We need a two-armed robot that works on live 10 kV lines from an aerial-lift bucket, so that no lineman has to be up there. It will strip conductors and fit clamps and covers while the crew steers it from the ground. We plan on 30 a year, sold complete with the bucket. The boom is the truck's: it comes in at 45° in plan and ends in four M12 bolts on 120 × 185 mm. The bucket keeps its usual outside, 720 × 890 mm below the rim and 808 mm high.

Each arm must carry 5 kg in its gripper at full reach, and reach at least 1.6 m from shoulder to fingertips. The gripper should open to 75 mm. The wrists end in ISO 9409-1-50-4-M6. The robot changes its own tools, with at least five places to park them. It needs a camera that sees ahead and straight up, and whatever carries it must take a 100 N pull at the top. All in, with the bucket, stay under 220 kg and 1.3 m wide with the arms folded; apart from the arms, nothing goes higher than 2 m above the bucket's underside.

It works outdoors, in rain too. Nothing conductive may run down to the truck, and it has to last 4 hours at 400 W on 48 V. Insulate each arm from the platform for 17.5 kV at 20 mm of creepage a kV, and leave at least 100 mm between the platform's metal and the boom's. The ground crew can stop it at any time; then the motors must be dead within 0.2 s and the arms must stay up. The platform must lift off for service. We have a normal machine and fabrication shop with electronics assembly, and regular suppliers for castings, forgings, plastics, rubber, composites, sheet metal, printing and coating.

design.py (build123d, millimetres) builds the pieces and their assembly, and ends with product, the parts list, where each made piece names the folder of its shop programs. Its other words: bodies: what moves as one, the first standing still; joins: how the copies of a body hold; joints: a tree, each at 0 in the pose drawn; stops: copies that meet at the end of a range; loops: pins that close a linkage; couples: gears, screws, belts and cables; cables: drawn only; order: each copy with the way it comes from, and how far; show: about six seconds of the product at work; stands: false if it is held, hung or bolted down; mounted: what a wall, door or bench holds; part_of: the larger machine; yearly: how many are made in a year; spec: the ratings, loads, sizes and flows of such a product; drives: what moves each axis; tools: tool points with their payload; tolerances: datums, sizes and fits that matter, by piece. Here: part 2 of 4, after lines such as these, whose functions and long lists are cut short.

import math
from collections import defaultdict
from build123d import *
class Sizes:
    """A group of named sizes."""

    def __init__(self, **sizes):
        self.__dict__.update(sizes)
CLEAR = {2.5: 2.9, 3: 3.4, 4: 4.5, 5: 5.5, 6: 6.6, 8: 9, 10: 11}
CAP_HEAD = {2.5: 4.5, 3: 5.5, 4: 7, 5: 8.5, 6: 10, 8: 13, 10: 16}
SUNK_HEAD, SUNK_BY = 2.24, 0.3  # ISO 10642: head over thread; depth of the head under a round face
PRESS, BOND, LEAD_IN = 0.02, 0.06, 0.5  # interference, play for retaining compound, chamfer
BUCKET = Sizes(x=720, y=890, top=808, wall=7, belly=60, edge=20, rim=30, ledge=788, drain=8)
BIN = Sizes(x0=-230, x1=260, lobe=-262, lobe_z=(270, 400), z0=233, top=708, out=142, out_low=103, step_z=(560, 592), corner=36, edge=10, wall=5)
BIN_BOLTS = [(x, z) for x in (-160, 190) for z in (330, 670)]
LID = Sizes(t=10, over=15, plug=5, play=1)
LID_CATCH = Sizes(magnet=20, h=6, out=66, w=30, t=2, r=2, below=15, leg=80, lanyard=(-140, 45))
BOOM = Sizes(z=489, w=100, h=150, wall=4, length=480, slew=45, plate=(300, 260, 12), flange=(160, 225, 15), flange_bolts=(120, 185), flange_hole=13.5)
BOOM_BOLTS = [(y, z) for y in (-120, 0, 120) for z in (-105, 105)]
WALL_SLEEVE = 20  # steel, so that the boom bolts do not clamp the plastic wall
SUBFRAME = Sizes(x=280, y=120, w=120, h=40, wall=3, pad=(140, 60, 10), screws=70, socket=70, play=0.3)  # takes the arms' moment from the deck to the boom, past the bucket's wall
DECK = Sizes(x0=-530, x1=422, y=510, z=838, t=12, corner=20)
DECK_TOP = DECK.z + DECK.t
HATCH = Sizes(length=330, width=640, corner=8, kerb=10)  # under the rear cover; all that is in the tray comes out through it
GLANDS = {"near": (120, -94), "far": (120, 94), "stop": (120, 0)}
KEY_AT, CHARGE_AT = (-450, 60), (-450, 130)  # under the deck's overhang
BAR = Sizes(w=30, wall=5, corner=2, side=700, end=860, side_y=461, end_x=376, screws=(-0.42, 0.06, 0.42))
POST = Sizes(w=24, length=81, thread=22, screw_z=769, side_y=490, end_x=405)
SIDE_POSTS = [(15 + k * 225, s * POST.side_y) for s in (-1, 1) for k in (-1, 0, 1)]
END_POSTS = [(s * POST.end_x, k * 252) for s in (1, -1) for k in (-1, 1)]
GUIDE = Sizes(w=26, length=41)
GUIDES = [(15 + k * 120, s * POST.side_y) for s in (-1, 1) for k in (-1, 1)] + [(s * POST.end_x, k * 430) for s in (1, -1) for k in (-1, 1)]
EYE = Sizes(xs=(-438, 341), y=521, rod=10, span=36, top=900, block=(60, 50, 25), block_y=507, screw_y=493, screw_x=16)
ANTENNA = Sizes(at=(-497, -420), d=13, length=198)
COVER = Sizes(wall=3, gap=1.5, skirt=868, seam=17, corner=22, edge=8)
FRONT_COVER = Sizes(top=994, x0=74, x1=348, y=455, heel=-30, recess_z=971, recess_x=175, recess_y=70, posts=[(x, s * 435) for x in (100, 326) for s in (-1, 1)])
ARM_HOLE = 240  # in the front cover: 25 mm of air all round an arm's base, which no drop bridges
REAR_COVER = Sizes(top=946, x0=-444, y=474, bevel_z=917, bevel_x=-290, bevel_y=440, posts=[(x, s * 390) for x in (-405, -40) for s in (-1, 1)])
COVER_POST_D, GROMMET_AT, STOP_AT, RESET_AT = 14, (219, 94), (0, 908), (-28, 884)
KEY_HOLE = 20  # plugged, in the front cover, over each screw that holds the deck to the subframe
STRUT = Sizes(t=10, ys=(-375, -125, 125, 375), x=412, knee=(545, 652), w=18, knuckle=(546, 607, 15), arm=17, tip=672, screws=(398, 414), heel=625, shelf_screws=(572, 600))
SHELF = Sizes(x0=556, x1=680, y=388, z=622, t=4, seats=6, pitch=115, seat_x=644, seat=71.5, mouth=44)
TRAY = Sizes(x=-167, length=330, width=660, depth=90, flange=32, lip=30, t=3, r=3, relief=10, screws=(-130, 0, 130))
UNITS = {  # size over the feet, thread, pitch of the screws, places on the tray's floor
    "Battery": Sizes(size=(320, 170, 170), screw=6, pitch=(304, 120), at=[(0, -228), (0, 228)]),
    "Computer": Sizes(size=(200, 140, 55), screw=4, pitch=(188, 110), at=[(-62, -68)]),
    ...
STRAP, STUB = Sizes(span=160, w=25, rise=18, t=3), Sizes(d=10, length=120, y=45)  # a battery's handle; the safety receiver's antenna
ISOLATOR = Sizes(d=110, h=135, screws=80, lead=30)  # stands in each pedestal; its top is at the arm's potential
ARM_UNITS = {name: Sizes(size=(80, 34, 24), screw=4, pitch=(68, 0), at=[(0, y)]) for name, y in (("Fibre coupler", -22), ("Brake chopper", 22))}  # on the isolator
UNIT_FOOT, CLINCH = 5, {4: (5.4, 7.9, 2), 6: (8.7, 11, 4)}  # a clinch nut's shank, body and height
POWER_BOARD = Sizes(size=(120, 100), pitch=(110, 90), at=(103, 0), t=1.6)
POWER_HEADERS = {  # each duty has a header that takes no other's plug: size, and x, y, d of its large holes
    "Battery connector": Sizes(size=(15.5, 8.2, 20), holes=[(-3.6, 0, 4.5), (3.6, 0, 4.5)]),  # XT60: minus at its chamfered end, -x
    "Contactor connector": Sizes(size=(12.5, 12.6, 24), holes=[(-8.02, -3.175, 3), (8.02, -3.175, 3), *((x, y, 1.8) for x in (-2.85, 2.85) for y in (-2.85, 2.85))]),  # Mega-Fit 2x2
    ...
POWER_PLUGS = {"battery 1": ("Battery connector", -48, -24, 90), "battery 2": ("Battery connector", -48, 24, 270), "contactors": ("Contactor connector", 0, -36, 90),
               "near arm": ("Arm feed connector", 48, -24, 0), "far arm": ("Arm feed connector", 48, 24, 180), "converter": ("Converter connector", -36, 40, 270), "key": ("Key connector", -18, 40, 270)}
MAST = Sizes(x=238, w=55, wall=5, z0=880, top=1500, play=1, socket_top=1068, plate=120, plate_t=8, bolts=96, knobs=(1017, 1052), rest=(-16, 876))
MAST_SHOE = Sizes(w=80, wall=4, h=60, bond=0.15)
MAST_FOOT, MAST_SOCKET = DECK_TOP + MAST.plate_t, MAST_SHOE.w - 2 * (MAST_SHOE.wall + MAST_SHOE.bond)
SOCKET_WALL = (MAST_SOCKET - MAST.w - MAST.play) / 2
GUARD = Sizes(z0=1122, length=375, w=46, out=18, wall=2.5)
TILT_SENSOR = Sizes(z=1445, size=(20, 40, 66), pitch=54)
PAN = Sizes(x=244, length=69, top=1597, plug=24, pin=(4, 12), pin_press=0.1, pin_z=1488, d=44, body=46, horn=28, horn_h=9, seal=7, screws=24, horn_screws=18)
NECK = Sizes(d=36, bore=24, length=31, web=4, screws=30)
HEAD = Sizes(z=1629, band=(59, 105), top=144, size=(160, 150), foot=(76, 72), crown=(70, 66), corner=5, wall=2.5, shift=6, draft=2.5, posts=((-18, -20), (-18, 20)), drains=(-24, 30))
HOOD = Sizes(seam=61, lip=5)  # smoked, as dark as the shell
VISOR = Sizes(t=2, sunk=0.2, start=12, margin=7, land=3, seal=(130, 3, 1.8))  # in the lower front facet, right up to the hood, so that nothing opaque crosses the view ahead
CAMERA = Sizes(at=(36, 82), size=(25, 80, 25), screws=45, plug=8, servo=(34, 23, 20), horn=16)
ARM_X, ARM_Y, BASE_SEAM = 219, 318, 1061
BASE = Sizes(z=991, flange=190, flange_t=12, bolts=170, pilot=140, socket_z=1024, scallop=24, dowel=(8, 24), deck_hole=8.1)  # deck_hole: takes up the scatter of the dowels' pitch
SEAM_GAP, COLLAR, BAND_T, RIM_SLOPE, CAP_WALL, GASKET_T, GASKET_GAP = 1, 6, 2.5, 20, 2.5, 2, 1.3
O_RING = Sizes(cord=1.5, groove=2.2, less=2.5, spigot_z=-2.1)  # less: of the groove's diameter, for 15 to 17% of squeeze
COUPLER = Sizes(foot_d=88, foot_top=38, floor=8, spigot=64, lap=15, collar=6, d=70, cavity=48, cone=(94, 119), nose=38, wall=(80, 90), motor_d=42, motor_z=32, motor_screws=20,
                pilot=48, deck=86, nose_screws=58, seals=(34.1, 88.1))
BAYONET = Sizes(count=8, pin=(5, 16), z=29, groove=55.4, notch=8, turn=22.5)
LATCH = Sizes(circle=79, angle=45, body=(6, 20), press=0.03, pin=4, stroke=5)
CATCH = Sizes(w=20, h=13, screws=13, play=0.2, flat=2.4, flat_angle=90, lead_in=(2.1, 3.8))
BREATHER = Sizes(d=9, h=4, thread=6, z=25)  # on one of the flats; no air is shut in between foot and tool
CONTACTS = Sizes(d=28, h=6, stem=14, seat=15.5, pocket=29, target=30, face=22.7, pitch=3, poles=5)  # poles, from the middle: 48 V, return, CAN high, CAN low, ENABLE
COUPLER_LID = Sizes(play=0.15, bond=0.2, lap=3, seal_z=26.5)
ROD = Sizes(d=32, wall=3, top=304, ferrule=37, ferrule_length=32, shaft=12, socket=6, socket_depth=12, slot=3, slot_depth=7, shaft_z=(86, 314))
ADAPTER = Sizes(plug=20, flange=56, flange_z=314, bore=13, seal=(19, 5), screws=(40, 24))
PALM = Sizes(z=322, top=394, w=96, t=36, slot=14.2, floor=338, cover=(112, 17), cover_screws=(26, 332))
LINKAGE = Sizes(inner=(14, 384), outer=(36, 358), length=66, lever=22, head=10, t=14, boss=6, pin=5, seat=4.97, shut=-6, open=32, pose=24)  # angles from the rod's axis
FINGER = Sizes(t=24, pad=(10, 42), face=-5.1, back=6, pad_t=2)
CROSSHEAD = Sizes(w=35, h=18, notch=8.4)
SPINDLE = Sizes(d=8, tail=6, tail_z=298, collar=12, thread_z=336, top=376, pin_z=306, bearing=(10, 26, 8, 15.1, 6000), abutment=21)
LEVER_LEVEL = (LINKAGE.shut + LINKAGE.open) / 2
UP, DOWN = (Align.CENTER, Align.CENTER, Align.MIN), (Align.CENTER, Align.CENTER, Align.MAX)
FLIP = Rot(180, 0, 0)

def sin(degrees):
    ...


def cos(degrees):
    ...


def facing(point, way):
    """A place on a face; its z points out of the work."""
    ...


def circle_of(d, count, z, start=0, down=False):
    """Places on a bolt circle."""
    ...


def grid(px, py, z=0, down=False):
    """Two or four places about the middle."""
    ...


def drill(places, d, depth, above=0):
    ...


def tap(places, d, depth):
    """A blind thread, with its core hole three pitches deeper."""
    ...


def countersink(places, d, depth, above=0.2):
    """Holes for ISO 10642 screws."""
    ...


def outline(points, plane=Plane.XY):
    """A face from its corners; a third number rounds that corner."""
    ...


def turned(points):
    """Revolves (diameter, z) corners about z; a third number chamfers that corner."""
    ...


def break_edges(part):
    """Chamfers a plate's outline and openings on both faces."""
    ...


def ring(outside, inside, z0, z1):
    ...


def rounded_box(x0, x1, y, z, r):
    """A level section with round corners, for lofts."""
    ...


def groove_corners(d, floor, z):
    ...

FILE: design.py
def make_contact_block():
    """Its sprung pins are drawn as the tool presses them; a sixth, on the return's ring, tells that a tool is on."""
    k, top = CONTACTS, CONTACTS.face - CONTACTS.seat
    with BuildPart() as part:
        turned([(0, -4), (k.stem - BOND, -4, 0.3), (k.stem - BOND, 0), (k.d, 0), (k.d, k.h, LEAD_IN), (0, k.h)])
        with Locations([(pole * k.pitch, 0, 0) for pole in range(-1, k.poles)]):
            Cylinder(0.9, top, align=UP)
    return part.part


def make_contact_target():
    """A potted plug on the motor's back, with a ring for each pole, so that the bayonet may turn on them. It stands proud of the lid, and rain runs off it."""
    k, t = CONTACTS, COUPLER.motor_z - CONTACTS.face
    gaps = [ring((2 * pole + 1) * k.pitch + 0.6, (2 * pole + 1) * k.pitch - 0.6, -t, 0.2 - t) for pole in range(k.poles)]
    with BuildPart() as part:
        Cylinder(k.target / 2, t, align=DOWN)
        add(gaps, mode=Mode.SUBTRACT)
    return part.part


def make_coupler_lid():
    """Shuts the shell flush with its brim, so that a parked tool holds no rain. It is bonded to motor and target, and comes out with them."""
    c, lid = COUPLER, COUPLER_LID
    brim, end, d, bore, recess = c.foot_top - c.lap, c.motor_z + lid.lap, c.cavity - lid.play, CONTACTS.target + lid.bond, c.motor_d + lid.bond
    with BuildPart() as part:
        turned([(bore, brim), (d, brim, 0.2), *groove_corners(d, c.cavity - O_RING.less, lid.seal_z), (d, end, LEAD_IN), (recess, end, 0.3), (recess, c.motor_z), (bore, c.motor_z, LEAD_IN)])
    return part.part


def make_breather():
    b = BREATHER
    with BuildPart() as part:
        turned([(2.5, -b.thread), (5, -b.thread, LEAD_IN), (5, 0), (b.d, 0), (b.d, b.h, 1), (0, b.h), (0, b.h / 2), (2.5, b.h / 2)])
    return part.part


def nose_screws(z):
    return circle_of(COUPLER.nose_screws, 4, z)


def make_coupler_nose():
    """The rod's socket; it comes off with the rod, and lays the motor's screws open."""
    c, bore, pilot = COUPLER, ROD.d - 5, COUPLER.pilot - 0.04
    with BuildPart() as part:
        turned([(bore, c.deck + 0.2), (pilot, c.deck + 0.2, 0.3), *groove_corners(pilot, c.pilot - O_RING.less, c.seals[1]), (pilot, c.wall[1]), (c.d, c.wall[1]), (c.d, c.cone[0]), (c.nose, c.cone[1]),
                (ROD.d + 0.2, c.cone[1], LEAD_IN), (ROD.d + 0.2, c.wall[1]), (bore, c.wall[1])])
        drill(nose_screws(c.cone[0]), CLEAR[4], c.cone[0] - c.wall[1])
        drill(nose_screws(c.cone[0]), 8, 0, above=c.cone[1] - c.cone[0])
    return part.part


def make_grip_motor():
    c = COUPLER
    with BuildPart() as part:
        turned([(0, c.motor_z), (c.motor_d, c.motor_z, 1), (c.motor_d, c.motor_z + 20), (32, c.motor_z + 20), (32, c.wall[0], LEAD_IN), (ADAPTER.bore - 0.04, c.wall[0]), (ADAPTER.bore - 0.04, c.wall[0] + 2),
                (8.1, c.wall[0] + 2), (8.1, c.wall[0] - 12), (0, c.wall[0] - 12)])
        drill(circle_of(c.motor_screws, 4, c.wall[0]), 3, 8)
    return part.part


def make_grip_motor_shaft():
    with BuildPart() as part:
        turned([(0, COUPLER.wall[0] - 11.9), (8, COUPLER.wall[0] - 11.9), (8, ROD.shaft_z[0] - 2), (0, ROD.shaft_z[0] - 2)])
        with Locations((0, 0, ROD.shaft_z[0] - 2)):
            Cylinder(ROD.socket / 2 - 0.02, 12, align=UP)
        with Locations(Pos(0, 0, ROD.shaft_z[0] + 5) * Rot(0, 90, 0)):
            Cylinder(ROD.slot / 2 - 0.03, ROD.shaft - 1)
    return part.part


def make_insulating_rod():
    """Live-working tube, sealed at both ends; 165 mm lie between the metal at its ends."""
    return ring(ROD.d, ROD.d - 2 * ROD.wall, COUPLER.wall[1], ROD.top)


def make_ferrule():
    z = ROD.top - ROD.ferrule_length
    with BuildPart() as part:
        turned([(ROD.d + 0.2, z, 0.3), (ROD.ferrule, z, 1), (ROD.ferrule, ROD.top), (ROD.d + 0.2, ROD.top, 0.3)])
    return part.part


def cross_pin(d):
    return Pos(d / 2, 0, SPINDLE.pin_z) * Rot(0, 90, 0)


def make_insulating_shaft():
    """Takes the gripper's drive through the rod, so that no wire bridges the insulation."""
    z0, z1 = ROD.shaft_z
    with BuildPart() as part:
        with Locations((0, 0, z0)):
            Cylinder(ROD.shaft / 2, z1 - z0, align=UP)
            Box(ROD.shaft + 1, ROD.slot, ROD.slot_depth, align=UP, mode=Mode.SUBTRACT)  # for the motor's cross pin
        drill([Pos(0, 0, z0) * FLIP], ROD.socket, ROD.socket_depth)
        drill([Pos(0, 0, z1)], SPINDLE.tail, z1 - SPINDLE.tail_z + 2)
        drill([cross_pin(ROD.shaft)], 2, ROD.shaft + 1, above=1)
    return part.part


def make_lead_screw():
    s, seat, journal = SPINDLE, PALM.z + 2, SPINDLE.bearing[0] + 0.008
    with BuildPart() as part:
        turned([(0, s.tail_z), (s.tail - BOND, s.tail_z, 0.3), (s.tail - BOND, ROD.shaft_z[1]), (s.collar, ROD.shaft_z[1]), (s.collar, seat), (journal, seat), (journal, s.thread_z - 3, 0.3),
                (6.2, s.thread_z - 3), (6.2, s.thread_z), (s.d, s.thread_z), (s.d, s.top, 0.9), (0, s.top)])
        drill([cross_pin(s.tail)], 2, s.tail + 1, above=1)
    return part.part


def make_rod_adapter():
    a, plug, pilot = ADAPTER, ROD.d - 2 * ROD.wall - 0.2, SPINDLE.bearing[1] - 0.03
    with BuildPart() as part:
        turned([(a.bore, ROD.top - a.plug), (plug, ROD.top - a.plug, LEAD_IN), (plug, ROD.top), (ROD.ferrule, ROD.top), (ROD.ferrule, a.flange_z), (a.flange, a.flange_z, LEAD_IN), (a.flange, PALM.z),
                (pilot, PALM.z), (pilot, PALM.z + 1.9, 0.3), (SPINDLE.abutment, PALM.z + 1.9), (SPINDLE.abutment, PALM.z), (a.seal[0], PALM.z, 0.3), (a.seal[0], PALM.z - a.seal[1]), (a.bore, PALM.z - a.seal[1])])
        drill(grid(*a.screws, PALM.z), CLEAR[4], PALM.z - a.flange_z)
    return part.part


def palm_pins(y):
    return [facing((s * x, y, z), (0, -1, 0)) for s in (1, -1) for x, z in (LINKAGE.inner, LINKAGE.outer)]


def palm_cover_screws(y):
    return [facing((s * PALM.cover_screws[0], y, PALM.cover_screws[1] + 12), (0, -1, 0)) for s in (1, -1)]


def palm_outline():
    half = [(PALM.w / 2, PALM.z, 4), (PALM.w / 2, PALM.top - 24, 6), (PALM.w / 2 - 24, PALM.top, 6)]
    return half + [(-x, z, r) for x, z, r in half[::-1]]


def make_palm():
    with BuildPart() as part:
        extrude(outline(palm_outline(), Plane.XZ), PALM.t / 2, both=True)
        with Locations((0, 0, PALM.floor)):
            Box(PALM.w, PALM.slot, PALM.top - PALM.floor, align=UP, mode=Mode.SUBTRACT)
        drill([Pos(0, 0, PALM.z) * FLIP], SPINDLE.bearing[1], 2 + SPINDLE.bearing[2])
        drill([Pos(0, 0, PALM.z) * FLIP], SPINDLE.abutment, 3.5 + SPINDLE.bearing[2])  # clears the inner ring
        drill([Pos(0, 0, PALM.z) * FLIP], 12.5, PALM.floor - PALM.z)
        tap(grid(*ADAPTER.screws, PALM.z, down=True), 4, 10)
        drill(palm_pins(-PALM.t / 2), LINKAGE.seat, PALM.t)
        drill(palm_cover_screws(-PALM.t / 2), 3, PALM.t)
    return part.part


def make_palm_cover():
    """Two lobes over one face of the palm."""
    (width, depth), wall, height = PALM.cover, 2, PALM.top - PALM.z
    lobes = [(s * width / 4 - s * 2, -PALM.t / 2, PALM.z + height / 2) for s in (1, -1)]

    def body(inset):
        with BuildPart() as lobe:
            Box(width / 2 + 4 - 2 * inset, 2 * (depth - inset), height - 2 * inset)
            fillet(lobe.edges().filter_by(Axis.Z), 15 - inset)
            fillet(lobe.faces().filter_by(Axis.Z).edges(), 6 - inset)
        return [Pos(p) * lobe.part for p in lobes]

    outside, inside = body(0), body(wall)
    with BuildPart() as part:
        add(outside)
        add(inside, mode=Mode.SUBTRACT)
        with Locations(palm_cover_screws(-PALM.t / 2)):
            Cylinder(5, depth - 1, align=UP)
        split(bisect_by=Plane.XZ.offset(PALM.t / 2), keep=Keep.TOP)
        drill(palm_cover_screws(-PALM.t / 2 - 3), CLEAR[3], 3)
        drill(palm_cover_screws(-PALM.t / 2 - 3), 6.4, 0, above=depth)
    return part.part


def link_sketch():
    """A link lies along +y from its pivot."""
    with BuildSketch() as sketch:
        SlotCenterPoint((0, LINKAGE.length / 2), (0, 0), 2 * LINKAGE.boss)
    return sketch.sketch


def link_pins():
    return [Pos(0, y, LINKAGE.t / 2) for y in (0, LINKAGE.length)]


def make_guide_link():
    with BuildPart() as part:
        extrude(link_sketch(), LINKAGE.t / 2, both=True)
        drill(link_pins(), LINKAGE.pin + 0.04, LINKAGE.t)
    return part.part


def make_drive_link():
    """A link with a lever whose round end runs in the crosshead."""
    k, bar = LINKAGE, link_sketch()
    lever = Rot(0, 0, LEVER_LEVEL) * outline([(0, 5.5), (-k.lever, 1.5), (-k.lever, -1.5), (0, -5.5)])
    with BuildPart() as part:
        with BuildSketch() as sketch:
            add([bar, lever])
            with Locations((-k.lever * cos(LEVER_LEVEL), -k.lever * sin(LEVER_LEVEL))):
                Circle(k.head / 2)
            fillet(sketch.vertices().filter_by(lambda v: -k.lever < v.X < -k.lever / 2 or -k.boss - 0.1 < v.X < -2 and 1 < abs(v.Y) < 8), 3.1)
        extrude(amount=k.t / 2, both=True)
        drill(link_pins(), k.pin + 0.04, k.t)
    return part.part


FINGER_HEEL = (LINKAGE.outer[0] - LINKAGE.inner[0], LINKAGE.outer[1] - LINKAGE.inner[1])


def make_finger():
    """Its origin is the guide link's pin; its fork takes both links."""
    f, (hx, hy) = FINGER, FINGER_HEEL
    with BuildPart() as part:
        extrude(outline([(f.face, f.pad[1], 1), (f.face, -4, 3), (hx - 2, hy - 9, 5), (hx + 10, hy - 2, 5), (f.back + 5, f.pad[0], 8), (f.back, f.pad[0] + 10, 10), (f.back - 1, f.pad[1], 4)]), f.t / 2, both=True)
        with Locations((0, LINKAGE.boss + 1.5, 0)):
            Box(100, 60, PALM.slot, align=(Align.CENTER, Align.MAX, Align.CENTER), mode=Mode.SUBTRACT)
        drill([Pos(0, 0, f.t / 2), Pos(hx, hy, f.t / 2)], LINKAGE.seat, f.t)
    return part.part


def make_finger_pad():
    with BuildPart() as part:
        with BuildSketch():
            RectangleRounded(FINGER.t - 2, FINGER.pad[1] - FINGER.pad[0] - 1, 2)
        extrude(amount=FINGER.pad_t)
    return part.part


def make_crosshead():
    """The lead screw's nut, with a notch for each lever."""
    c, notch = CROSSHEAD, LINKAGE.head / 2 + 0.04
    half = [(c.w / 2, -c.h / 2, 1), (c.w / 2, -notch), (c.notch, -notch, 2.1), (c.notch, notch, 2.1), (c.w / 2, notch), (c.w / 2, c.h / 2, 1)]
    with BuildPart() as part:
        extrude(outline(half + [(-p[0], *p[1:]) for p in half[::-1]], Plane.XZ), LINKAGE.t / 2, both=True)
        drill([Pos(0, 0, c.h / 2)], SPINDLE.d, c.h)
    return part.part


# ================================================================ bucket
def bucket_body(inset, top):
    """The tub with its stepped rim, less a wall."""
    b = BUCKET
    x, y = b.x / 2 - inset, b.y / 2 - inset
    with BuildPart() as part:
        extrude(outline([(-x, inset, b.belly - inset), (x, inset, b.belly - inset), (x, b.ledge + inset), (-x, b.ledge + inset)], Plane.XZ), y, both=True)
        fillet([e for e in part.edges() if abs(abs(e.center().Y) - y) < 0.01 and e.center().Z < b.ledge - 1], b.edge - inset)
        extrude(rounded_box(-x - b.rim, x + b.rim, y + b.rim, b.ledge + inset, b.edge + 10 - inset), top - b.ledge - inset)
        ledge = part.faces().filter_by(Axis.Z).group_by(Axis.Z)[-2][0]
        rim, root = ledge.outer_wire().edges(), ledge.inner_wires()[0].edges()
        fillet(rim, 13 - inset)
        fillet([e for e in part.edges() if any((e.center() - r.center()).length < 0.01 for r in root)], 4 + inset)
    return part.part


def boom_places(x):
    return [facing((x, y, BOOM.z + z), (-1, 0, 0)) for y, z in BOOM_BOLTS]


def bin_places(y, way=1):
    return [facing((x, y, z), (0, way, 0)) for x, z in BIN_BOLTS]


def make_bucket():
    outside, inside = bucket_body(0, BUCKET.top), bucket_body(BUCKET.wall, BUCKET.top + 10)
    with BuildPart() as part:
        add(outside)
        add(inside, mode=Mode.SUBTRACT)
        drill(boom_places(-BUCKET.x / 2), WALL_SLEEVE + 0.5, BUCKET.wall)
        drill([FLIP], BUCKET.drain, BUCKET.wall)
        drill(bin_places(-BUCKET.y / 2, -1), CLEAR[8] + 1, BUCKET.wall)
    return part.part


def bin_body(inset, top):
    b, i, back = BIN, inset, -BUCKET.y / 2
    slant, r = i * math.tan(math.radians(22.5)), b.edge + 4
    flare = b.x0 - b.lobe
    front = [(b.x1 - i, top + 30), (b.x0 + i, top + 30), (b.x0 + i, b.lobe_z[1] + flare - slant, r + i), (b.lobe + i, b.lobe_z[1] - slant, r + 10 - i),
             (b.lobe + i, b.z0 + i, b.corner + 10 - i), (b.x1 - i, b.z0 + i, b.corner + 10 - i)]
    flare = b.out - b.out_low
    side = [(back - i, top + 40), (back - b.out + i, top + 40), (back - b.out + i, b.step_z[1] + slant, r + 10 - i), (back - b.out_low + i, b.step_z[1] - flare + slant, r + i),
            (back - b.out_low + i, 0), (back - i, 0)]
    with BuildPart() as part:
        extrude(outline(front, Plane.XZ), BUCKET.y)
        extrude(outline(side, Plane.YZ), BUCKET.x, both=True, mode=Mode.INTERSECT)
        flanks = [f for f in part.faces() if abs(f.normal_at().Y) > 0.3]
        fillet([e for f in flanks for e in f.edges() if sum(e in g.edges() for g in flanks) == 1 and e.center().Z < top + 29], b.edge - i)
        split(bisect_by=Plane.XY.offset(top), keep=Keep.BOTTOM)
    return part.part


def make_side_bin():
    outside, inside = bin_body(0, BIN.top), bin_body(BIN.wall, BIN.top + 10)
    with BuildPart() as part:
        add(outside)
        add(inside, mode=Mode.SUBTRACT)
        drill(bin_places(-BUCKET.y / 2), CLEAR[8] + 1, BIN.wall)
    return part.part


def lid_outlines():
    """Plate and plug, about the middle of the bin's mouth."""
    x, y, gap = (BIN.x1 - BIN.x0) / 2, BIN.out / 2, BIN.wall + LID.play
    return ([(-x - LID.over, -y - LID.over, 6), (x + LID.over, -y - LID.over, 6), (x + LID.over, y - 1, 6), (-x - LID.over, y - 1, 6)],
            [(-x + gap, -y + gap, 6), (x - gap, -y + gap, 6), (x - gap, y - gap, 6), (-x + gap, y - gap, 6)])


LID_AT = Pos((BIN.x0 + BIN.x1) / 2, -BUCKET.y / 2 - BIN.out / 2, BIN.top)
KEEPER_Z = max(z for _, z in BIN_BOLTS)
KEEPER_TOP = BIN.top - LID.plug - LID_CATCH.h - KEEPER_Z
LID_MAGNETS = [Pos(x - LID_AT.position.X, BIN.out / 2 - BIN.wall - LID_CATCH.out, -LID.plug) * FLIP for x, z in BIN_BOLTS if z == KEEPER_Z]
LID_LANYARD = Pos(*LID_CATCH.lanyard, -LID.plug) * FLIP


def make_bin_lid():
    plate, plug = lid_outlines()
    with BuildPart() as part:
        extrude(outline(plate), LID.t)
        extrude(outline(plug), -LID.plug)
        drill([*LID_MAGNETS, LID_LANYARD], 2.3, 11)
    return part.part


def make_lid_keeper():
    """An angle under each of the bin's upper nuts."""
    c, top = LID_CATCH, KEEPER_TOP
    with BuildPart() as part:
        extrude(outline([(-c.below, 0), (top, 0, c.r + c.t), (top, c.leg), (top - c.t, c.leg), (top - c.t, c.t, c.r), (-c.below, c.t)], Plane.YZ), c.w / 2, both=True)
        drill([Pos(0, 0, c.t)], CLEAR[8] + 1, c.t)
    return part.part


def make_lid_magnet():
    with BuildPart() as part:
        turned([(CLEAR[3], 0), (LID_CATCH.magnet, 0, LEAD_IN), (LID_CATCH.magnet, LID_CATCH.h), (6.5, LID_CATCH.h), (6.5, 3), (CLEAR[3], 3)])
    return part.part


def plate(size, corner, places, d):
    with BuildPart() as part:
        with BuildSketch():
            RectangleRounded(size[0], size[1], corner)
            with Locations(places):
                Circle(d / 2, mode=Mode.SUBTRACT)
        extrude(amount=size[2])
    return part.part


def bracket_plate(size, corner, places, d):
    """It lies open to the hand."""
    with BuildPart() as part:
        add(plate(size, corner, places, d))
        break_edges(part)
    return part.part


def make_boom_plate():
    return bracket_plate(BOOM.plate, 15, BOOM_BOLTS, CLEAR[10])


def make_backing_plate():
    """Tapped, inside the bucket."""
    with BuildPart() as part:
        add(plate(BOOM.plate, 15, BOOM_BOLTS, 10))
        with BuildSketch():
            RectangleRounded(BOOM.plate[0] - 140, BOOM.plate[1] - 110, 20)
        extrude(amount=BOOM.plate[2], mode=Mode.SUBTRACT)
    return part.part


def make_boom_flange():
    """Four M12 into the truck's boom."""
    return bracket_plate(BOOM.flange, 10, grid(*BOOM.flange_bolts), BOOM.flange_hole)


def box_tube(w, h, wall, r, length):
    with BuildPart() as part:
        with BuildSketch():
            RectangleRounded(w, h, r)
            RectangleRounded(w - 2 * wall, h - 2 * wall, r - wall, mode=Mode.SUBTRACT) if r > wall else Rectangle(w - 2 * wall, h - 2 * wall, mode=Mode.SUBTRACT)
        extrude(amount=length)
    return part.part


def mitred_tube(w, h, wall, length, mitre):
    """Steel box tube, mitred at z = 0, with a hole that vents and drains it."""
    with BuildPart() as part:
        with Locations((0, 0, -w)):
            add(box_tube(w, h, wall, 2 * wall, length + w))
        split(bisect_by=Plane(origin=(0, 0, 0), z_dir=(-sin(mitre), 0, cos(mitre))), keep=Keep.TOP)
        drill([facing((0, -h / 2, length / 2), (0, -1, 0))], 6, wall)
    return part.part


def make_boom_stub():
    """The boom meets the bucket at a slant."""
    return mitred_tube(BOOM.w, BOOM.h, BOOM.wall, BOOM.length, BOOM.slew)


BACKING_X = -BUCKET.x / 2 + BUCKET.wall + BOOM.plate[2]  # its inner face
SUBFRAME_BEAM, SUBFRAME_POST = SUBFRAME.x - BACKING_X, SUBFRAME.w / 2 + SUBFRAME.socket
INSULATOR, INSULATOR_LENGTH = [v - 2 * SUBFRAME.wall - SUBFRAME.play for v in (SUBFRAME.w, SUBFRAME.h)], DECK.z - SUBFRAME.pad[2] - BOOM.z - SUBFRAME.w / 2


def make_subframe_tube(length):
    return mitred_tube(SUBFRAME.w, SUBFRAME.h, SUBFRAME.wall, length, 45)


def socket_bolts(z, y=SUBFRAME.h / 2):
    return [facing((s * SUBFRAME.screws / 2, y, z), (0, math.copysign(1, y), 0)) for s in (1, -1)]


POST_BOLT_Z, INSULATOR_BOLT_Z = SUBFRAME_POST - SUBFRAME.socket / 2, (SUBFRAME.socket / 2, INSULATOR_LENGTH - SUBFRAME.socket / 2)


def make_subframe_post():
    tube = make_subframe_tube(SUBFRAME_POST)
    with BuildPart() as part:
        add(tube)
        drill(socket_bolts(POST_BOLT_Z), CLEAR[8], SUBFRAME.h)
    return part.part


def make_subframe_socket():
    s = SUBFRAME
    with BuildPart() as part:
        add(box_tube(s.w, s.h, s.wall, 2 * s.wall, s.socket))
        drill(socket_bolts(s.socket / 2), CLEAR[8], s.h)
    return part.part


def make_post_insulator():
    """Parts the deck from the boom: 139 mm of it lie bare between its two sockets."""
    s = SUBFRAME
    with BuildPart() as part:
        with BuildSketch():
            RectangleRounded(*INSULATOR, s.wall)
        extrude(amount=INSULATOR_LENGTH)
        drill([p for z in INSULATOR_BOLT_Z for p in socket_bolts(z)], CLEAR[8], s.h)
    return part.part


def make_subframe_pad():
    return plate(SUBFRAME.pad, 5, grid(SUBFRAME.screws, 0), 8)


# ================================================================ deck
BARS = [("Side bar", BAR.side, Pos(0, s * BAR.side_y) * Rot(0, 0, 0)) for s in (1, -1)] + [("End bar", BAR.end, Pos(s * BAR.end_x, 0) * Rot(0, 0, 90)) for s in (1, -1)]
EYES = [Pos(x, 0) * Rot(0, 0, turn) for x in EYE.xs for turn in (0, 180)]
ARMS = {"near": Pos(ARM_X, -ARM_Y) * Rot(0, 0, 90), "far": Pos(ARM_X, ARM_Y) * Rot(0, 0, -90)}  # the sockets face each other
DECK_SCREWS = Sizes(
    bars=[where * Pos(k * length, 0) for _, length, where in BARS for k in BAR.screws],
    posts=[Pos(p) for p in SIDE_POSTS + END_POSTS + GUIDES],
    eyes=[where * Pos(s * EYE.screw_x, EYE.screw_y) for where in EYES for s in (1, -1)],
    struts=[Pos(x - 8, y) for y in STRUT.ys for x in (STRUT.x - 2, STRUT.x + 10)],
    tray=[Pos(TRAY.x + x, s * (TRAY.width / 2 + TRAY.flange / 2)) for x in TRAY.screws for s in (1, -1)],
    pedestals=[where * p for where in ARMS.values() for p in circle_of(BASE.bolts, 4, 0)],
    dowels=[where * p for where in ARMS.values() for p in circle_of(BASE.bolts, 2, 0, 45)],
    isolators=[where * p for where in ARMS.values() for p in circle_of(ISOLATOR.screws, 4, 0, 45)],
    covers=[Pos(p) for p in FRONT_COVER.posts + REAR_COVER.posts],
    mast=[Pos(MAST.x, 0) * p for p in grid(MAST.bolts, MAST.bolts)],
    subframe=[Pos(SUBFRAME.x, 0) * p for p in grid(SUBFRAME.screws, 2 * SUBFRAME.y)],
    fittings=[Pos(p) for p in (*GLANDS.values(), KEY_AT, CHARGE_AT)],
)


def lifted(places, z, down=False):
    return [Pos(0, 0, z) * p * (FLIP if down else Pos()) for p in places]


def make_deck_plate():
    s = DECK_SCREWS
    with BuildPart() as part:
        with BuildSketch():
            add(rounded_box(DECK.x0, DECK.x1, DECK.y, 0, DECK.corner))
            with Locations((TRAY.x, 0)):
                RectangleRounded(HATCH.length, HATCH.width, HATCH.corner, mode=Mode.SUBTRACT)
            with Locations(list(ARMS.values())):
                Circle(ISOLATOR.lead / 2, mode=Mode.SUBTRACT)
            with Locations((MAST.x, 0)):
                Circle(15, mode=Mode.SUBTRACT)
        extrude(amount=DECK.t)
        break_edges(part)
        for places, d in ((s.bars + s.struts + s.covers + s.isolators, CLEAR[5]), (s.eyes + s.pedestals + s.subframe, CLEAR[8]), (s.dowels, BASE.deck_hole),
                          (s.tray, 6), (s.mast + [Pos(ANTENNA.at)], 8), (s.fittings, 16)):
            drill(lifted(places, DECK.t), d, DECK.t)
        countersink(lifted(s.posts, DECK.t), 8, DECK.t)
    return part.part


def make_hatch_kerb():
    """Keeps the water on the deck out of the hatch."""
    h = HATCH
    with BuildPart() as part:
        with BuildSketch():
            RectangleRounded(h.length + 2 * h.kerb, h.width + 2 * h.kerb, h.corner + h.kerb)
            RectangleRounded(h.length, h.width, h.corner, mode=Mode.SUBTRACT)
        extrude(amount=h.kerb)
    return part.part


def make_bar(length):
    """The deck's frame, which lies on the bucket's rim."""
    with BuildPart() as part:
        with Locations(Pos(-length / 2, 0, -BAR.w / 2) * Rot(0, 90, 0)):
            add(box_tube(BAR.w, BAR.w, BAR.wall, BAR.corner, length))
        drill([Pos(k * length, 0) for k in BAR.screws], 5, BAR.wall)
    return part.part


def make_clamp_post():
    with BuildPart() as part:
        Box(POST.w, POST.w, POST.length, align=DOWN)
        tap([Pos()], 8, POST.thread)
        drill([facing((POST.w / 2, 0, POST.screw_z - DECK.z), (1, 0, 0))], 10, POST.w)
    return part.part


def make_guide_block():
    with BuildPart() as part:
        Box(GUIDE.w, GUIDE.w, GUIDE.length, align=DOWN)
        tap([Pos()], 8, POST.thread)
    return part.part


def make_hoist_block():
    with BuildPart() as part:
        with Locations((0, EYE.block_y)):
            Box(*EYE.block, align=DOWN)
        tap([Pos(s * EYE.screw_x, EYE.screw_y) for s in (1, -1)], 8, 20)
        drill([Pos(s * EYE.span / 2, EYE.y) for s in (1, -1)], EYE.rod + 0.2, EYE.block[2])
    return part.part


def make_hoist_eye():
    low, high, half = -EYE.block[2], EYE.top - DECK.z - EYE.rod / 2, EYE.span / 2
    with BuildPart() as part:
        with BuildLine(Plane.XZ):
            Line((-half, low), (-half, high - half))
            ThreePointArc((-half, high - half), (0, high), (half, high - half))
            Line((half, high - half), (half, low))
        with BuildSketch(Plane(origin=(-half, 0, low))):
            Circle(EYE.rod / 2)
        sweep()
    return part.part


def cover_body(rows, inset, low, recess):
    """A faceted hood through rows of z, x0, x1, half width, less a wall; low runs its skirt on downward."""
    def moved(k, i):
        """How far side i of row k moves in: the mitre of the two faces that meet there."""
        slopes = [abs(b[i] - a[i]) / (b[0] - a[0]) for a, b in zip(rows, rows[1:])]
        m = slopes[min(k, len(slopes) - 1)]
        return inset * (math.hypot(1, m) - m * sunk[k])

    sunk = (0, 0.4, 1)  # how far each row moves down, in walls
    rows = [[a + (a - b) * low / (rows[1][0] - rows[0][0]) for a, b in zip(*rows[:2])], *rows[1:]]
    sections = [rounded_box(x0 + moved(k, 1), x1 - moved(k, 2), y - moved(k, 3), z - sunk[k] * inset, COVER.corner - inset) for k, (z, x0, x1, y) in enumerate(rows)]
    with BuildPart() as part:
        loft(sections, ruled=True)
        add(recess, mode=Mode.SUBTRACT)
        fillet([*part.faces().sort_by(Axis.Z)[-1].edges(), *part.edges(Select.NEW)], COVER.edge - inset)
    return part.part


COVER_Z = DECK_TOP + COVER.gap


def front_cover_body(inset, low=0):
    c = FRONT_COVER
    rows = [(COVER_Z, c.heel, DECK.x1, DECK.y), (COVER.skirt, c.heel + 1, DECK.x1 - 1, DECK.y - 1), (c.top, c.x0, c.x1, c.y)]
    with BuildPart() as recess:  # round the mast's foot
        loft([rounded_box(c.recess_x - 0.8 * inset - k * 8, DECK.x1 + 50, c.recess_y + 0.8 * inset + k * 8, c.recess_z - inset + k * 40, 15 + inset) for k in (0, 1)])
        fillet(recess.faces().sort_by(Axis.Z)[0].edges(), 7 + inset)
    return cover_body(rows, inset, low, recess.part)


def on_slope(y, z):
    """A place on the front cover's slope."""
    run, rise = DECK.x1 - 1 - FRONT_COVER.x1, FRONT_COVER.top - COVER.skirt
    return facing((DECK.x1 - 1 - run * (z - COVER.skirt) / rise, y, z), (rise, 0, run))


STOP, RESET = on_slope(*STOP_AT), on_slope(*RESET_AT)
GROMMETS = [Pos(GROMMET_AT[0], s * GROMMET_AT[1], FRONT_COVER.top) for s in (-1, 1)]


def make_front_cover():
    """It stays on when the deck is lifted off: the subframe's screws are reached through its plugged holes, glands and buttons through its open back."""
    c, outside, inside = FRONT_COVER, front_cover_body(0), front_cover_body(COVER.wall, 1)
    with BuildPart() as part:
        add(outside)
        add(inside, mode=Mode.SUBTRACT)
        split(bisect_by=Plane.YZ.offset(COVER.seam + 1), keep=Keep.TOP)
        drill(lifted(ARMS.values(), c.top), ARM_HOLE, 5)
        extrude(Pos(MAST.x, 0) * rounded_box(-MAST_SOCKET / 2 - 2, MAST_SOCKET / 2 + 2, MAST_SOCKET / 2 + 2, c.recess_z + 1, 5), -10, mode=Mode.SUBTRACT)
        drill([Pos(*p, c.top) for p in c.posts], CLEAR[5] + 1, 5)
        drill(GROMMETS, 16, 5)
        drill(lifted(DECK_SCREWS.subframe, c.top), KEY_HOLE, 5)
        drill([STOP], 22.5, 6)
        drill([RESET], 16.5, 6)
    return part.part


def rear_cover_body(inset, low=0):
    c = REAR_COVER
    rows = [(COVER_Z, DECK.x0, COVER.seam, DECK.y), (COVER.skirt, DECK.x0 + 1, COVER.seam - 1, DECK.y - 1), (c.top, c.x0, COVER.seam - 7, c.y)]
    edge = DECK.y - 1 - (DECK.y - 1 - c.y) * (c.bevel_z - COVER.skirt) / (c.top - COVER.skirt)
    along = Vector(0, c.bevel_y - edge, c.top - c.bevel_z).normalized()
    face = Plane(origin=(c.bevel_x, edge, c.bevel_z), x_dir=(1, 0, 0), z_dir=Vector(0, along.Z, -along.Y)).offset(-inset)
    with BuildPart() as bevel:  # the flatter facet along each side
        loft([face.offset(k * 30) * outline([(-k * 40 - inset / 3, -90), (500, -90), (500, 30), (-k * 40 - inset / 3, 30)]) for k in (0, 1)])
        mirror(about=Plane.XZ)
    return cover_body(rows, inset, low, bevel.part)


def make_rear_cover():
    outside, inside = rear_cover_body(0), rear_cover_body(COVER.wall, 1)
    with BuildPart() as part:
        add(outside)
        add(inside, mode=Mode.SUBTRACT)
        drill([Pos(*p, REAR_COVER.top) for p in REAR_COVER.posts], CLEAR[5] + 1, 5)
    return part.part


def make_cover_post(cover):
    height = cover.top - COVER.wall - DECK_TOP
    with BuildPart() as part:
        Cylinder(COVER_POST_D / 2, height, align=UP)
        tap([Pos(0, 0, height), FLIP], 5, 12)
    return part.part


def make_shelf_strut():
    """In the plane of x and z of the robot."""
    s, (kx, kz), (hx, hz, r) = STRUT, STRUT.knee, STRUT.knuckle
    with BuildPart() as part:
        with BuildSketch() as sketch:
            add(outline([(s.x - 17, DECK.z), (s.x - 17, DECK.z - 24, 5), (kx - s.w / 2, kz - 4, 10), (kx - s.w / 2, SHELF.z - s.arm), (s.heel, SHELF.z - s.arm), (s.tip, SHELF.z - 8, 3), (s.tip, SHELF.z),
                         (kx + s.w / 2, SHELF.z, 2), (kx + s.w / 2, kz + 3, 10), (s.x + 9, DECK.z - 26, 10), (s.x + 9, DECK.z)]))
            with Locations((hx, hz)):
                Circle(r)
            fillet(sketch.vertices().filter_by(lambda v: abs(math.hypot(v.X - hx, v.Y - hz) - r) < 0.01 and v.Y != hz), 4)
        extrude(amount=s.t)
        tap([facing((x - 8, DECK.z, s.t / 2), (0, 1, 0)) for x in (s.x - 2, s.x + 10)], 5, 11)
        tap([facing((x, SHELF.z, s.t / 2), (0, 1, 0)) for x in s.shelf_screws], 5, 10)
    return part.part


SHELF_SCREWS = [Pos(x, y) for y in STRUT.ys for x in STRUT.shelf_screws]


SHELF_SEATS = [Pos(SHELF.seat_x, (k - (SHELF.seats - 1) / 2) * SHELF.pitch) for k in range(SHELF.seats)]
SHELF_PEGS = [seat * p for seat in SHELF_SEATS for p in grid(0, LATCH.circle)]
CATCH_CIRCLE = COUPLER.foot_d + 2 * (CATCH.play - CATCH.flat + LATCH.stroke) + CATCH.w
SHELF_CATCHES = [seat * p for seat in SHELF_SEATS for p in circle_of(CATCH_CIRCLE, 2, SHELF.t, 90 - (CATCH.flat_angle - BAYONET.turn - LATCH.angle))]
CATCH_SCREWS = [catch * p for catch in SHELF_CATCHES for p in grid(0, CATCH.screws, -SHELF.t, down=True)]
CATCH_BORE = facing((-CATCH.w / 2, 0, COUPLER.collar + CATCH.play + LATCH.pin / 2), (-1, 0, 0))


def make_catch_block():
    with BuildPart() as part:
        Box(CATCH.w, CATCH.w, CATCH.h, align=UP)
        drill([CATCH_BORE], LATCH.body[0], CATCH.w)
        tap(grid(0, CATCH.screws, down=True), 3, 8)
    return part.part


def make_tool_shelf():
    """A spare tool hangs in each seat, on two pegs and under two catches; only its rod passes the mouth, once it is lifted by 70 mm."""
    s = SHELF
    with BuildPart() as part:
        with BuildSketch() as sketch:
            add(rounded_box(s.x0, s.x1, s.y, 0, 5))
            with Locations(SHELF_SEATS):
                Circle(s.seat / 2, mode=Mode.SUBTRACT)
                Rectangle(s.seat, s.mouth, align=(Align.MIN, Align.CENTER), mode=Mode.SUBTRACT)
            fillet(sketch.vertices().filter_by(lambda v: v.X > s.seat_x and abs(v.Y) < s.y - 10), 3)
            with Locations(SHELF_SCREWS):
                Circle(CLEAR[5] / 2, mode=Mode.SUBTRACT)
        extrude(amount=s.t)
        break_edges(part)
        drill(lifted(SHELF_PEGS, s.t), LATCH.pin, s.t)
        countersink(CATCH_SCREWS, 3, s.t)
    return part.part


def unit_screws(unit):
    return [Pos(p) * g for p in unit.at for g in grid(*unit.pitch)]


def tray_holes():
    """Places and sizes of the holes in the tray's floor."""
    return [(unit_screws(u), CLINCH[u.screw][0]) for u in UNITS.values()] + [([Pos(POWER_BOARD.at) * p for p in grid(*POWER_BOARD.pitch)], 3)]

def make_tray():
    """A hat section with a lip at each end."""
    t, w, x, bend = TRAY.t, TRAY.width / 2, TRAY.length / 2, TRAY.r + TRAY.t
    hat = [(w, 0, bend), (w, TRAY.depth - t, TRAY.r), (w + TRAY.flange, TRAY.depth - t), (w + TRAY.flange, TRAY.depth), (w - t, TRAY.depth, bend), (w - t, t, TRAY.r)]
    lips = [(x + 2 * bend, 0, bend), (x + 2 * bend, TRAY.lip), (x + 2 * bend - t, TRAY.lip), (x + 2 * bend - t, t, TRAY.r)]
    with BuildPart() as part:
        extrude(outline(hat + [(-p[0], *p[1:]) for p in hat[::-1]], Plane.YZ), x, both=True)
        extrude(outline(lips + [(-p[0], *p[1:]) for p in lips[::-1]], Plane.XZ), w - bend - TRAY.relief, both=True)
        for places, d in tray_holes():
            drill(lifted(places, t), d, t)
        drill([Pos(-TRAY.x, 0, TRAY.depth) * p for p in DECK_SCREWS.tray], CLEAR[6] + 1, t)
    return part.part


POWER_SOCKETS = [(header, Pos(x, y, POWER_BOARD.t) * Rot(0, 0, angle)) for header, x, y, angle in POWER_PLUGS.values()]


def make_power_board():
    with BuildPart() as part:
        add(plate((*POWER_BOARD.size, POWER_BOARD.t), 3, grid(*POWER_BOARD.pitch), 3.2))
        for header, socket in POWER_SOCKETS:
            for x, y, d in POWER_HEADERS[header].holes:
                drill([socket * Pos(x, y)], d, POWER_BOARD.t)
    return part.part


# ================================================================ mast
def make_mast_plate():
    with BuildPart() as part:
        add(plate((MAST.plate, MAST.plate, MAST.plate_t), 10, grid(MAST.bolts, MAST.bolts), CLEAR[8]))
        drill([Pos(0, 0, MAST.plate_t)], 30, MAST.plate_t)
    return part.part


def knob_places(x):
    return [facing((x, 0, z), (1, 0, 0)) for z in MAST.knobs]


def side_screws(y):
    return [facing((0, y, z), (0, 1, 0)) for z in MAST.knobs]


def rest_bolt(side):
    return facing((MAST.rest[0], side * MAST_SHOE.w / 2, MAST.rest[1]), (0, side, 0))


def make_mast_shoe():
    """The last metal of the mast, low under the front cover."""
    s = MAST_SHOE
    with BuildPart() as part:
        with Locations((0, 0, MAST_FOOT)):
            add(box_tube(s.w, s.w, s.wall, 3, s.h))
        drill([rest_bolt(1)], CLEAR[8], s.w)
    return part.part


def make_mast_socket():
    """The mast stands in it on a cross bolt; two knobs and two set screws clamp it into a corner."""
    half = MAST_SOCKET / 2
    with BuildPart() as part:
        with Locations((0, 0, MAST_FOOT)):
            add(box_tube(MAST_SOCKET, MAST_SOCKET, SOCKET_WALL, 3, MAST.socket_top - MAST_FOOT))
        drill(knob_places(half) + side_screws(half), 8, SOCKET_WALL)
        drill([rest_bolt(1)], CLEAR[8], MAST_SHOE.w)
    return part.part


def sensor_screws(x):
    return [facing((x, 0, TILT_SENSOR.z + s * TILT_SENSOR.pitch / 2), (-1, 0, 0)) for s in (1, -1)]


def pan_pins(y):
    return [facing((0, s * y, PAN.pin_z), (0, s, 0)) for s in (1, -1)]


def make_mast_tube():
    half = MAST.w / 2
    with BuildPart() as part:
        with Locations((0, 0, MAST.z0)):
            add(box_tube(MAST.w, MAST.w, MAST.wall, 3, MAST.top - MAST.z0))
        drill(sensor_screws(-half), 4, MAST.wall)
        drill([facing((-half, 0, TILT_SENSOR.z), (-1, 0, 0))], 10, MAST.wall)
        drill(pan_pins(half), PAN.pin[0], MAST.wall)
    return part.part


def make_mast_guard():
    """A rounded fender on the side that the arms pass."""
    def body(inset):
        with BuildPart() as part:
            with Locations((MAST.w / 2, 0, GUARD.z0 + inset)):
                Box(2 * (GUARD.out - inset), GUARD.w - 2 * inset, GUARD.length - 2 * inset, align=UP)
            fillet(part.edges(), GUARD.out - 2 - inset)
        return part.part

    outside, inside = body(0), body(GUARD.wall)
    with BuildPart() as part:
        add(outside)
        add(inside, mode=Mode.SUBTRACT)
        split(bisect_by=Plane.YZ.offset(MAST.w / 2), keep=Keep.TOP)
    return part.part


PAN_FLOOR = PAN.top + 1 - PAN.horn_h - PAN.body


def make_pan_housing():
    half, plug, axis = MAST.w / 2, MAST.w / 2 - MAST.wall - 0.3, PAN.x - MAST.x
    with BuildPart() as part:
        extrude(rounded_box(-half, PAN.length - half, half, MAST.top, 3), PAN.top - MAST.top)
        extrude(rounded_box(-plug, plug, plug, MAST.top, 3), -PAN.plug)
        drill([Pos(axis, 0, PAN.top)], PAN.d + 1, PAN.top - PAN_FLOOR)
        extrude(rounded_box(4 - plug, plug - 3, plug - 8, PAN_FLOOR - 4, 3), MAST.top - PAN.plug - PAN_FLOOR, mode=Mode.SUBTRACT)
        drill([Pos(axis, 0, PAN_FLOOR)], 12, 4)
        drill([Pos(axis, 0) * p for p in circle_of(PAN.screws, 4, PAN_FLOOR, 45)], CLEAR[3], 4)
        drill(pan_pins(plug), PAN.pin[0], 9)
    return part.part


def make_pan_case():
    with BuildPart() as part:
        turned([(8, 0), (PAN.d, 0, 1), (PAN.d, PAN.body, 1), (PAN.horn + 0.2, PAN.body), (PAN.horn + 0.2, PAN.body - 8), (8, PAN.body - 8)])
        drill(circle_of(PAN.screws, 4, 0, 45, down=True), 3, 10)
    return part.part


def make_pan_output():
    with BuildPart() as part:
        turned([(8, PAN.body - 7.9), (PAN.horn, PAN.body - 7.9), (PAN.horn, PAN.body + PAN.horn_h, LEAD_IN), (8, PAN.body + PAN.horn_h)])
        drill(circle_of(PAN.horn_screws, 3, PAN.body + PAN.horn_h), 3, 10)
    return part.part


def make_neck():
    n = NECK
    with BuildPart() as part:
        turned([(8, 0), (n.d, 0, LEAD_IN), (n.d, n.length, LEAD_IN), (n.bore, n.length), (n.bore, n.web), (8, n.web)])
        drill(circle_of(PAN.horn_screws, 3, n.web), CLEAR[3], n.web)
        tap(circle_of(n.screws, 3, n.length, 60), 3, 11)
    return part.part


def head_body(inset):
    """z = 0 is the head's underside, on the pan axis."""
    h = HEAD
    rows = [(inset, h.foot, 0.55), (h.band[0] + 0.3 * inset, h.size, 1), (h.band[1] - 0.45 * inset, [v - 2 * h.draft for v in h.size], 1), (h.top - inset, h.crown, 0.45)]
    with BuildPart() as part:
        loft([Pos(h.shift, 0) * rounded_box(k * inset - x / 2, x / 2 - k * inset, y / 2 - k * inset, z, h.corner - inset) for z, (x, y), k in rows], ruled=True)
    return part.part


SERVO_AT = Pos(CAMERA.at[0], CAMERA.size[1] / 2 + 6, CAMERA.at[1])  # on the tilt axis, at the case's face
SERVO_SCREWS = [SERVO_AT * Pos(-19, y, CAMERA.servo[2] / 2) for y in (6, 17)]
FACET_RUN = (HEAD.size[0] - HEAD.foot[0]) / 2
FACET = Plane(origin=(HEAD.shift + HEAD.foot[0] / 2, 0, 0), x_dir=(0, 1, 0), z_dir=(HEAD.band[0], 0, -FACET_RUN))  # the lower front one; y runs up its slope
HOOD_SCREWS = [Pos(*p, HEAD.top) for p in HEAD.posts]


FACET_LENGTH = math.hypot(FACET_RUN, HEAD.band[0])
WINDOW_TOP = (HOOD.seam * FACET_LENGTH - (VISOR.t + VISOR.sunk) * FACET_RUN) / HEAD.band[0]  # its inner edge lies in the seam
HEAD_FRONT = HEAD.shift + HEAD.size[0] / 2


def window_outline(more, plane, top=WINDOW_TOP + 5):
    """The window, larger by more below and at its sides."""
    flare = (HEAD.size[1] - HEAD.foot[1]) / 2 / FACET_LENGTH
    low, high = [(HEAD.foot[1] / 2 + flare * s - VISOR.margin + more * math.hypot(1, flare), s) for s in (VISOR.start - more, top)]
    return outline([(*low, 5 + more), high, (-high[0], top), (-low[0], low[1], 5 + more)], plane)


def clear_view():
    """Cuts away what would stand over the window."""
    with Locations((HEAD_FRONT, 0)):
        Box(20, VISOR.seal[0], 2 * HEAD.top, mode=Mode.SUBTRACT)


def head_rim(inset, z):
    x, y = (v / 2 - inset for v in HEAD.size)
    return rounded_box(HEAD.shift - x, HEAD.shift + x, y, z, max(HEAD.corner - inset, 1))


def make_head_shell():
    """The head's lower half; a lip inside the hood keeps the gasket in place, and two posts set its squeeze."""
    h, v, skin, core, room = HEAD, VISOR, head_body(0), head_body(1), head_body(HEAD.wall)
    with BuildPart() as inside:
        with Locations([Pos(*p, 0) for p in h.posts]):
            Cylinder(4.5, h.top - h.wall, align=UP)
        with Locations(SERVO_AT * Pos(-19, 12, -CAMERA.servo[2] / 2)):
            Box(12, 22, CAMERA.at[1], align=DOWN)
        Cylinder(10, h.wall + 6, align=UP)  # keeps water out of the neck
        add(core, mode=Mode.INTERSECT)
    with BuildPart() as frame:
        extrude(window_outline(3, FACET.offset(-1)), -3.5)
        add(core, mode=Mode.INTERSECT)
    with BuildPart() as lip:
        extrude(head_rim(1, HOOD.seam), -2)
        extrude(head_rim(h.wall + 0.8, HOOD.seam), HOOD.lip)
        extrude(head_rim(h.wall + 2.8, HOOD.seam), HOOD.lip, both=True, mode=Mode.SUBTRACT)
        clear_view()
    with BuildPart() as part:
        add(skin)
        add(room, mode=Mode.SUBTRACT)
        add(frame.part)
        split(bisect_by=Plane.XY.offset(HOOD.seam), keep=Keep.BOTTOM)
        extrude(window_outline(-v.land, FACET), 5, both=True, mode=Mode.SUBTRACT)
        add([inside.part, lip.part])
        extrude(window_outline(0.3, FACET.offset(-v.t - v.sunk)), 5, mode=Mode.SUBTRACT)
        drill([FLIP], 16, h.wall + 6)
        drill([Pos(x, 0) * FLIP for x in h.drains], 3, h.wall)
        drill(circle_of(NECK.screws, 3, h.wall, 60), CLEAR[3], h.wall)
        drill(HOOD_SCREWS, 2.3, 14)
        drill([p * Pos(0, 0, -CAMERA.servo[2]) for p in SERVO_SCREWS], 2.3, 13)
    return part.part


def make_head_hood():
    """One sheet of smoked acrylic, so that the camera sees ahead, aside and straight up."""
    skin, room = head_body(0), head_body(HEAD.wall)
    with BuildPart() as part:
        add(skin)
        add(room, mode=Mode.SUBTRACT)
        split(bisect_by=Plane.XY.offset(HOOD.seam + GASKET_GAP), keep=Keep.TOP)
        drill(HOOD_SCREWS, 4, HEAD.wall)
    return part.part


def make_hood_gasket():
    """Closed-cell EPDM, squeezed by 35%."""
    with BuildPart() as part:
        extrude(head_rim(0, 0), GASKET_T)
        extrude(head_rim(HEAD.wall + 0.7, 0), GASKET_T, mode=Mode.SUBTRACT)
        clear_view()
    return part.part


def make_window_seal():
    """A clear strip under the hood's rim, between the gasket's ends; the window's edge presses into it."""
    length, width, t = VISOR.seal
    with BuildPart() as part:
        Box(width, length, t, align=UP)
    return part.part


def make_head_window():
    with BuildPart() as part:
        extrude(window_outline(0, Plane.XY, WINDOW_TOP), VISOR.t)
    return part.part


def camera_screws(x):
    return [facing((x, s * CAMERA.screws / 2, 0), (-1, 0, 0)) for s in (1, -1)]


def horn_screws(y):
    return [facing((s * 5, y, 0), (0, -1, 0)) for s in (1, -1)]


def make_camera_cradle():
    """About the middle of the camera."""
    x, y, z = (v / 2 for v in CAMERA.size)
    with BuildPart() as part:
        extrude(outline([(-x - 3, -y + 10), (-x, -y + 10), (-x, y + 0.5), (x - 2, y + 0.5), (x - 2, y + 5), (-x - 3, y + 5, 3)]), z - 2, both=True)
        drill(camera_screws(-x - 3), CLEAR[3], 3)
        drill([facing((-x - 3, 0, 0), (-1, 0, 0))], CAMERA.plug, 3)
        drill(horn_screws(y + 0.5), CLEAR[2.5], 5)
        drill(horn_screws(y + 0.5), 5, 2.7)
    return part.part


def make_camera():
    with BuildPart() as part:
        Box(*CAMERA.size)
        fillet(part.edges().filter_by(Axis.X), 8)
        drill([facing((CAMERA.size[0] / 2, y, 0), (1, 0, 0)) for y in (-25, 0, 25)], 12, 1)
        drill(camera_screws(-CAMERA.size[0] / 2), 3, 6)
    return part.part


def make_tilt_case():
    x, y, z = CAMERA.servo
    with BuildPart() as part:
        with Locations((10 - x / 2, y / 2, 0)):
            Box(x, y, z)
        drill([facing((0, 0, 0), (0, -1, 0))], CAMERA.horn + 0.2, 5.1)
        drill([SERVO_AT.inverse() * p for p in SERVO_SCREWS], 3.2, z)
    return part.part


def make_tilt_horn():
    with BuildPart() as part:
        with Locations(facing((0, -1, 0), (0, 1, 0))):
            Cylinder(CAMERA.horn / 2, 6, align=UP)
        drill(horn_screws(-1), 2.5, 5.5)
    return part.part


# ================================================================ other bought parts
def make_screw(standard, d, length):
    with BuildPart() as part:
        shank, key = [(d, -length, d / 8), (0, -length)], 0.62 * d
        if standard == "ISO4762":
            top, key = d, 0.8 * d
            turned([(0, top), (CAP_HEAD[d], top, d / 10), (CAP_HEAD[d], 0), (d, 0), *shank])
        elif standard == "ISO10642":
            top = 0
            turned([(0, 0), (SUNK_HEAD * d, 0), (d, (1 - SUNK_HEAD) * d / 2), *shank])
        else:
            top = 0.55 * d if standard == "ISO7380" else 0.8 * d
            turned([(0, top), (d, top), (1.7 * d, top / 2), (1.9 * d, top / 6), (1.9 * d, 0), (d, 0), *shank])
        with BuildSketch(Plane.XY.offset(top)):
            RegularPolygon(key / 2, 6, major_radius=False)
        extrude(amount=-0.45 * d, mode=Mode.SUBTRACT)
    return part.part


def make_nut(d, flats, height, lock=0):
    with BuildPart() as part:
        with BuildSketch():
            RegularPolygon(flats / 2, 6, major_radius=False)
            Circle(d / 2, mode=Mode.SUBTRACT)
        extrude(amount=height)
        if lock:
            turned([(d, height), (flats - 0.8, height), (flats - 2.6, height + lock), (d, height + lock)])
    return part.part


def make_pin(d, length):
    with BuildPart() as part:
        turned([(0, 0), (d, 0, d / 10), (d, length, d / 10), (0, length)])
    return part.part


def make_knob_screw(d, length, knob, height):
    """z = 0 is its tip."""
    with BuildPart() as part:
        turned([(0, 0), (d, 0, d / 8), (d, length), (knob, length, knob / 5), (knob, length + height, knob / 5), (0, length + height)])
    return part.part


def make_antenna():
    with BuildPart() as part:
        turned([(0, DECK.t), (8, DECK.t), (8, 0), (ANTENNA.d + 3, 0), (ANTENNA.d + 3, -20), (ANTENNA.d, -24), (ANTENNA.d, -ANTENNA.length, 3), (0, -ANTENNA.length)])
    return part.part


def make_arm_connector():
    with BuildPart() as part:
        turned([(5, -10), (16, -10), (16, 0), (22, 0), (22, 4), (18, 4), (18, 14), (26, 14, 2), (26, 52, 3), (14, 58), (12, 66), (8, 66), (8, 40), (5, 40)])
    return part.part


def make_grommet():
    with BuildPart() as part:
        turned([(8, -COVER.wall - 2), (18.5, -COVER.wall - 2, 1), (18.5, -COVER.wall), (16, -COVER.wall), (16, 0), (22, 0), (22, 2, 1), (8, 2)])
    return part.part


def make_stop_button():
    with BuildPart() as part:
        turned([(0, -32), (20, -32), (20, -14), (22, -14), (22, 0), (30, 0), (30, 8), (24, 10), (24, 18), (40, 18), (40, 28, 4), (0, 30)])
    return part.part


def make_reset_button():
    with BuildPart() as part:
        turned([(0, -22), (14, -22), (14, -10), (16, -10), (16, 0), (22, 0), (22, 5, 1), (15, 5), (15, 8, 1), (0, 8)])
    return part.part


def make_unit(unit):
    with BuildPart() as part:
        Box(*unit.size[:2], UNIT_FOOT, align=UP)
        Box(unit.pitch[0] - CAP_HEAD[unit.screw] - 4, *unit.size[1:], align=UP)
        fillet(part.edges().filter_by(Axis.Z).filter_by(lambda e: abs(e.center().X) > unit.size[0] / 2 - 1), 5)
        drill(grid(*unit.pitch, UNIT_FOOT), CLEAR[unit.screw], UNIT_FOOT)
    return part.part


def make_battery():
    unit, s = UNITS["Battery"], STRAP
    pack, top, x = make_unit(unit), unit.size[2], STRAP.span / 2
    half = [(x, top), (x - s.rise, top + s.rise)], [(x - s.rise - 1, top + s.rise - s.t), (x - s.t - 1, top)]
    strap = outline([*half[0], *((-u, v) for u, v in half[0][::-1]), *((-u, v) for u, v in half[1][::-1]), *half[1]], Plane.XZ)
    with BuildPart() as part:
        add(pack)
        extrude(strap, s.w / 2, both=True)
    return part.part


def make_safety_receiver():
    unit = UNITS["Safety receiver"]
    case = make_unit(unit)
    with BuildPart() as part:
        add(case)
        with Locations((0, STUB.y, unit.size[2])):
            Cylinder(STUB.d / 2, STUB.length, align=UP)
    return part.part


ISOLATOR_FEET = circle_of(ISOLATOR.screws, 4, 0, 45, down=True)
ISOLATOR_TOPS = lifted([p for unit in ARM_UNITS.values() for p in unit_screws(unit)], ISOLATOR.h)


def make_isolator():
    with BuildPart() as part:
        turned([(0, 0), (ISOLATOR.d, 0, 1), (ISOLATOR.d, ISOLATOR.h, 1), (0, ISOLATOR.h)])
        drill(ISOLATOR_FEET, 5, 10)
        drill(ISOLATOR_TOPS, 4, 9)
    return part.part
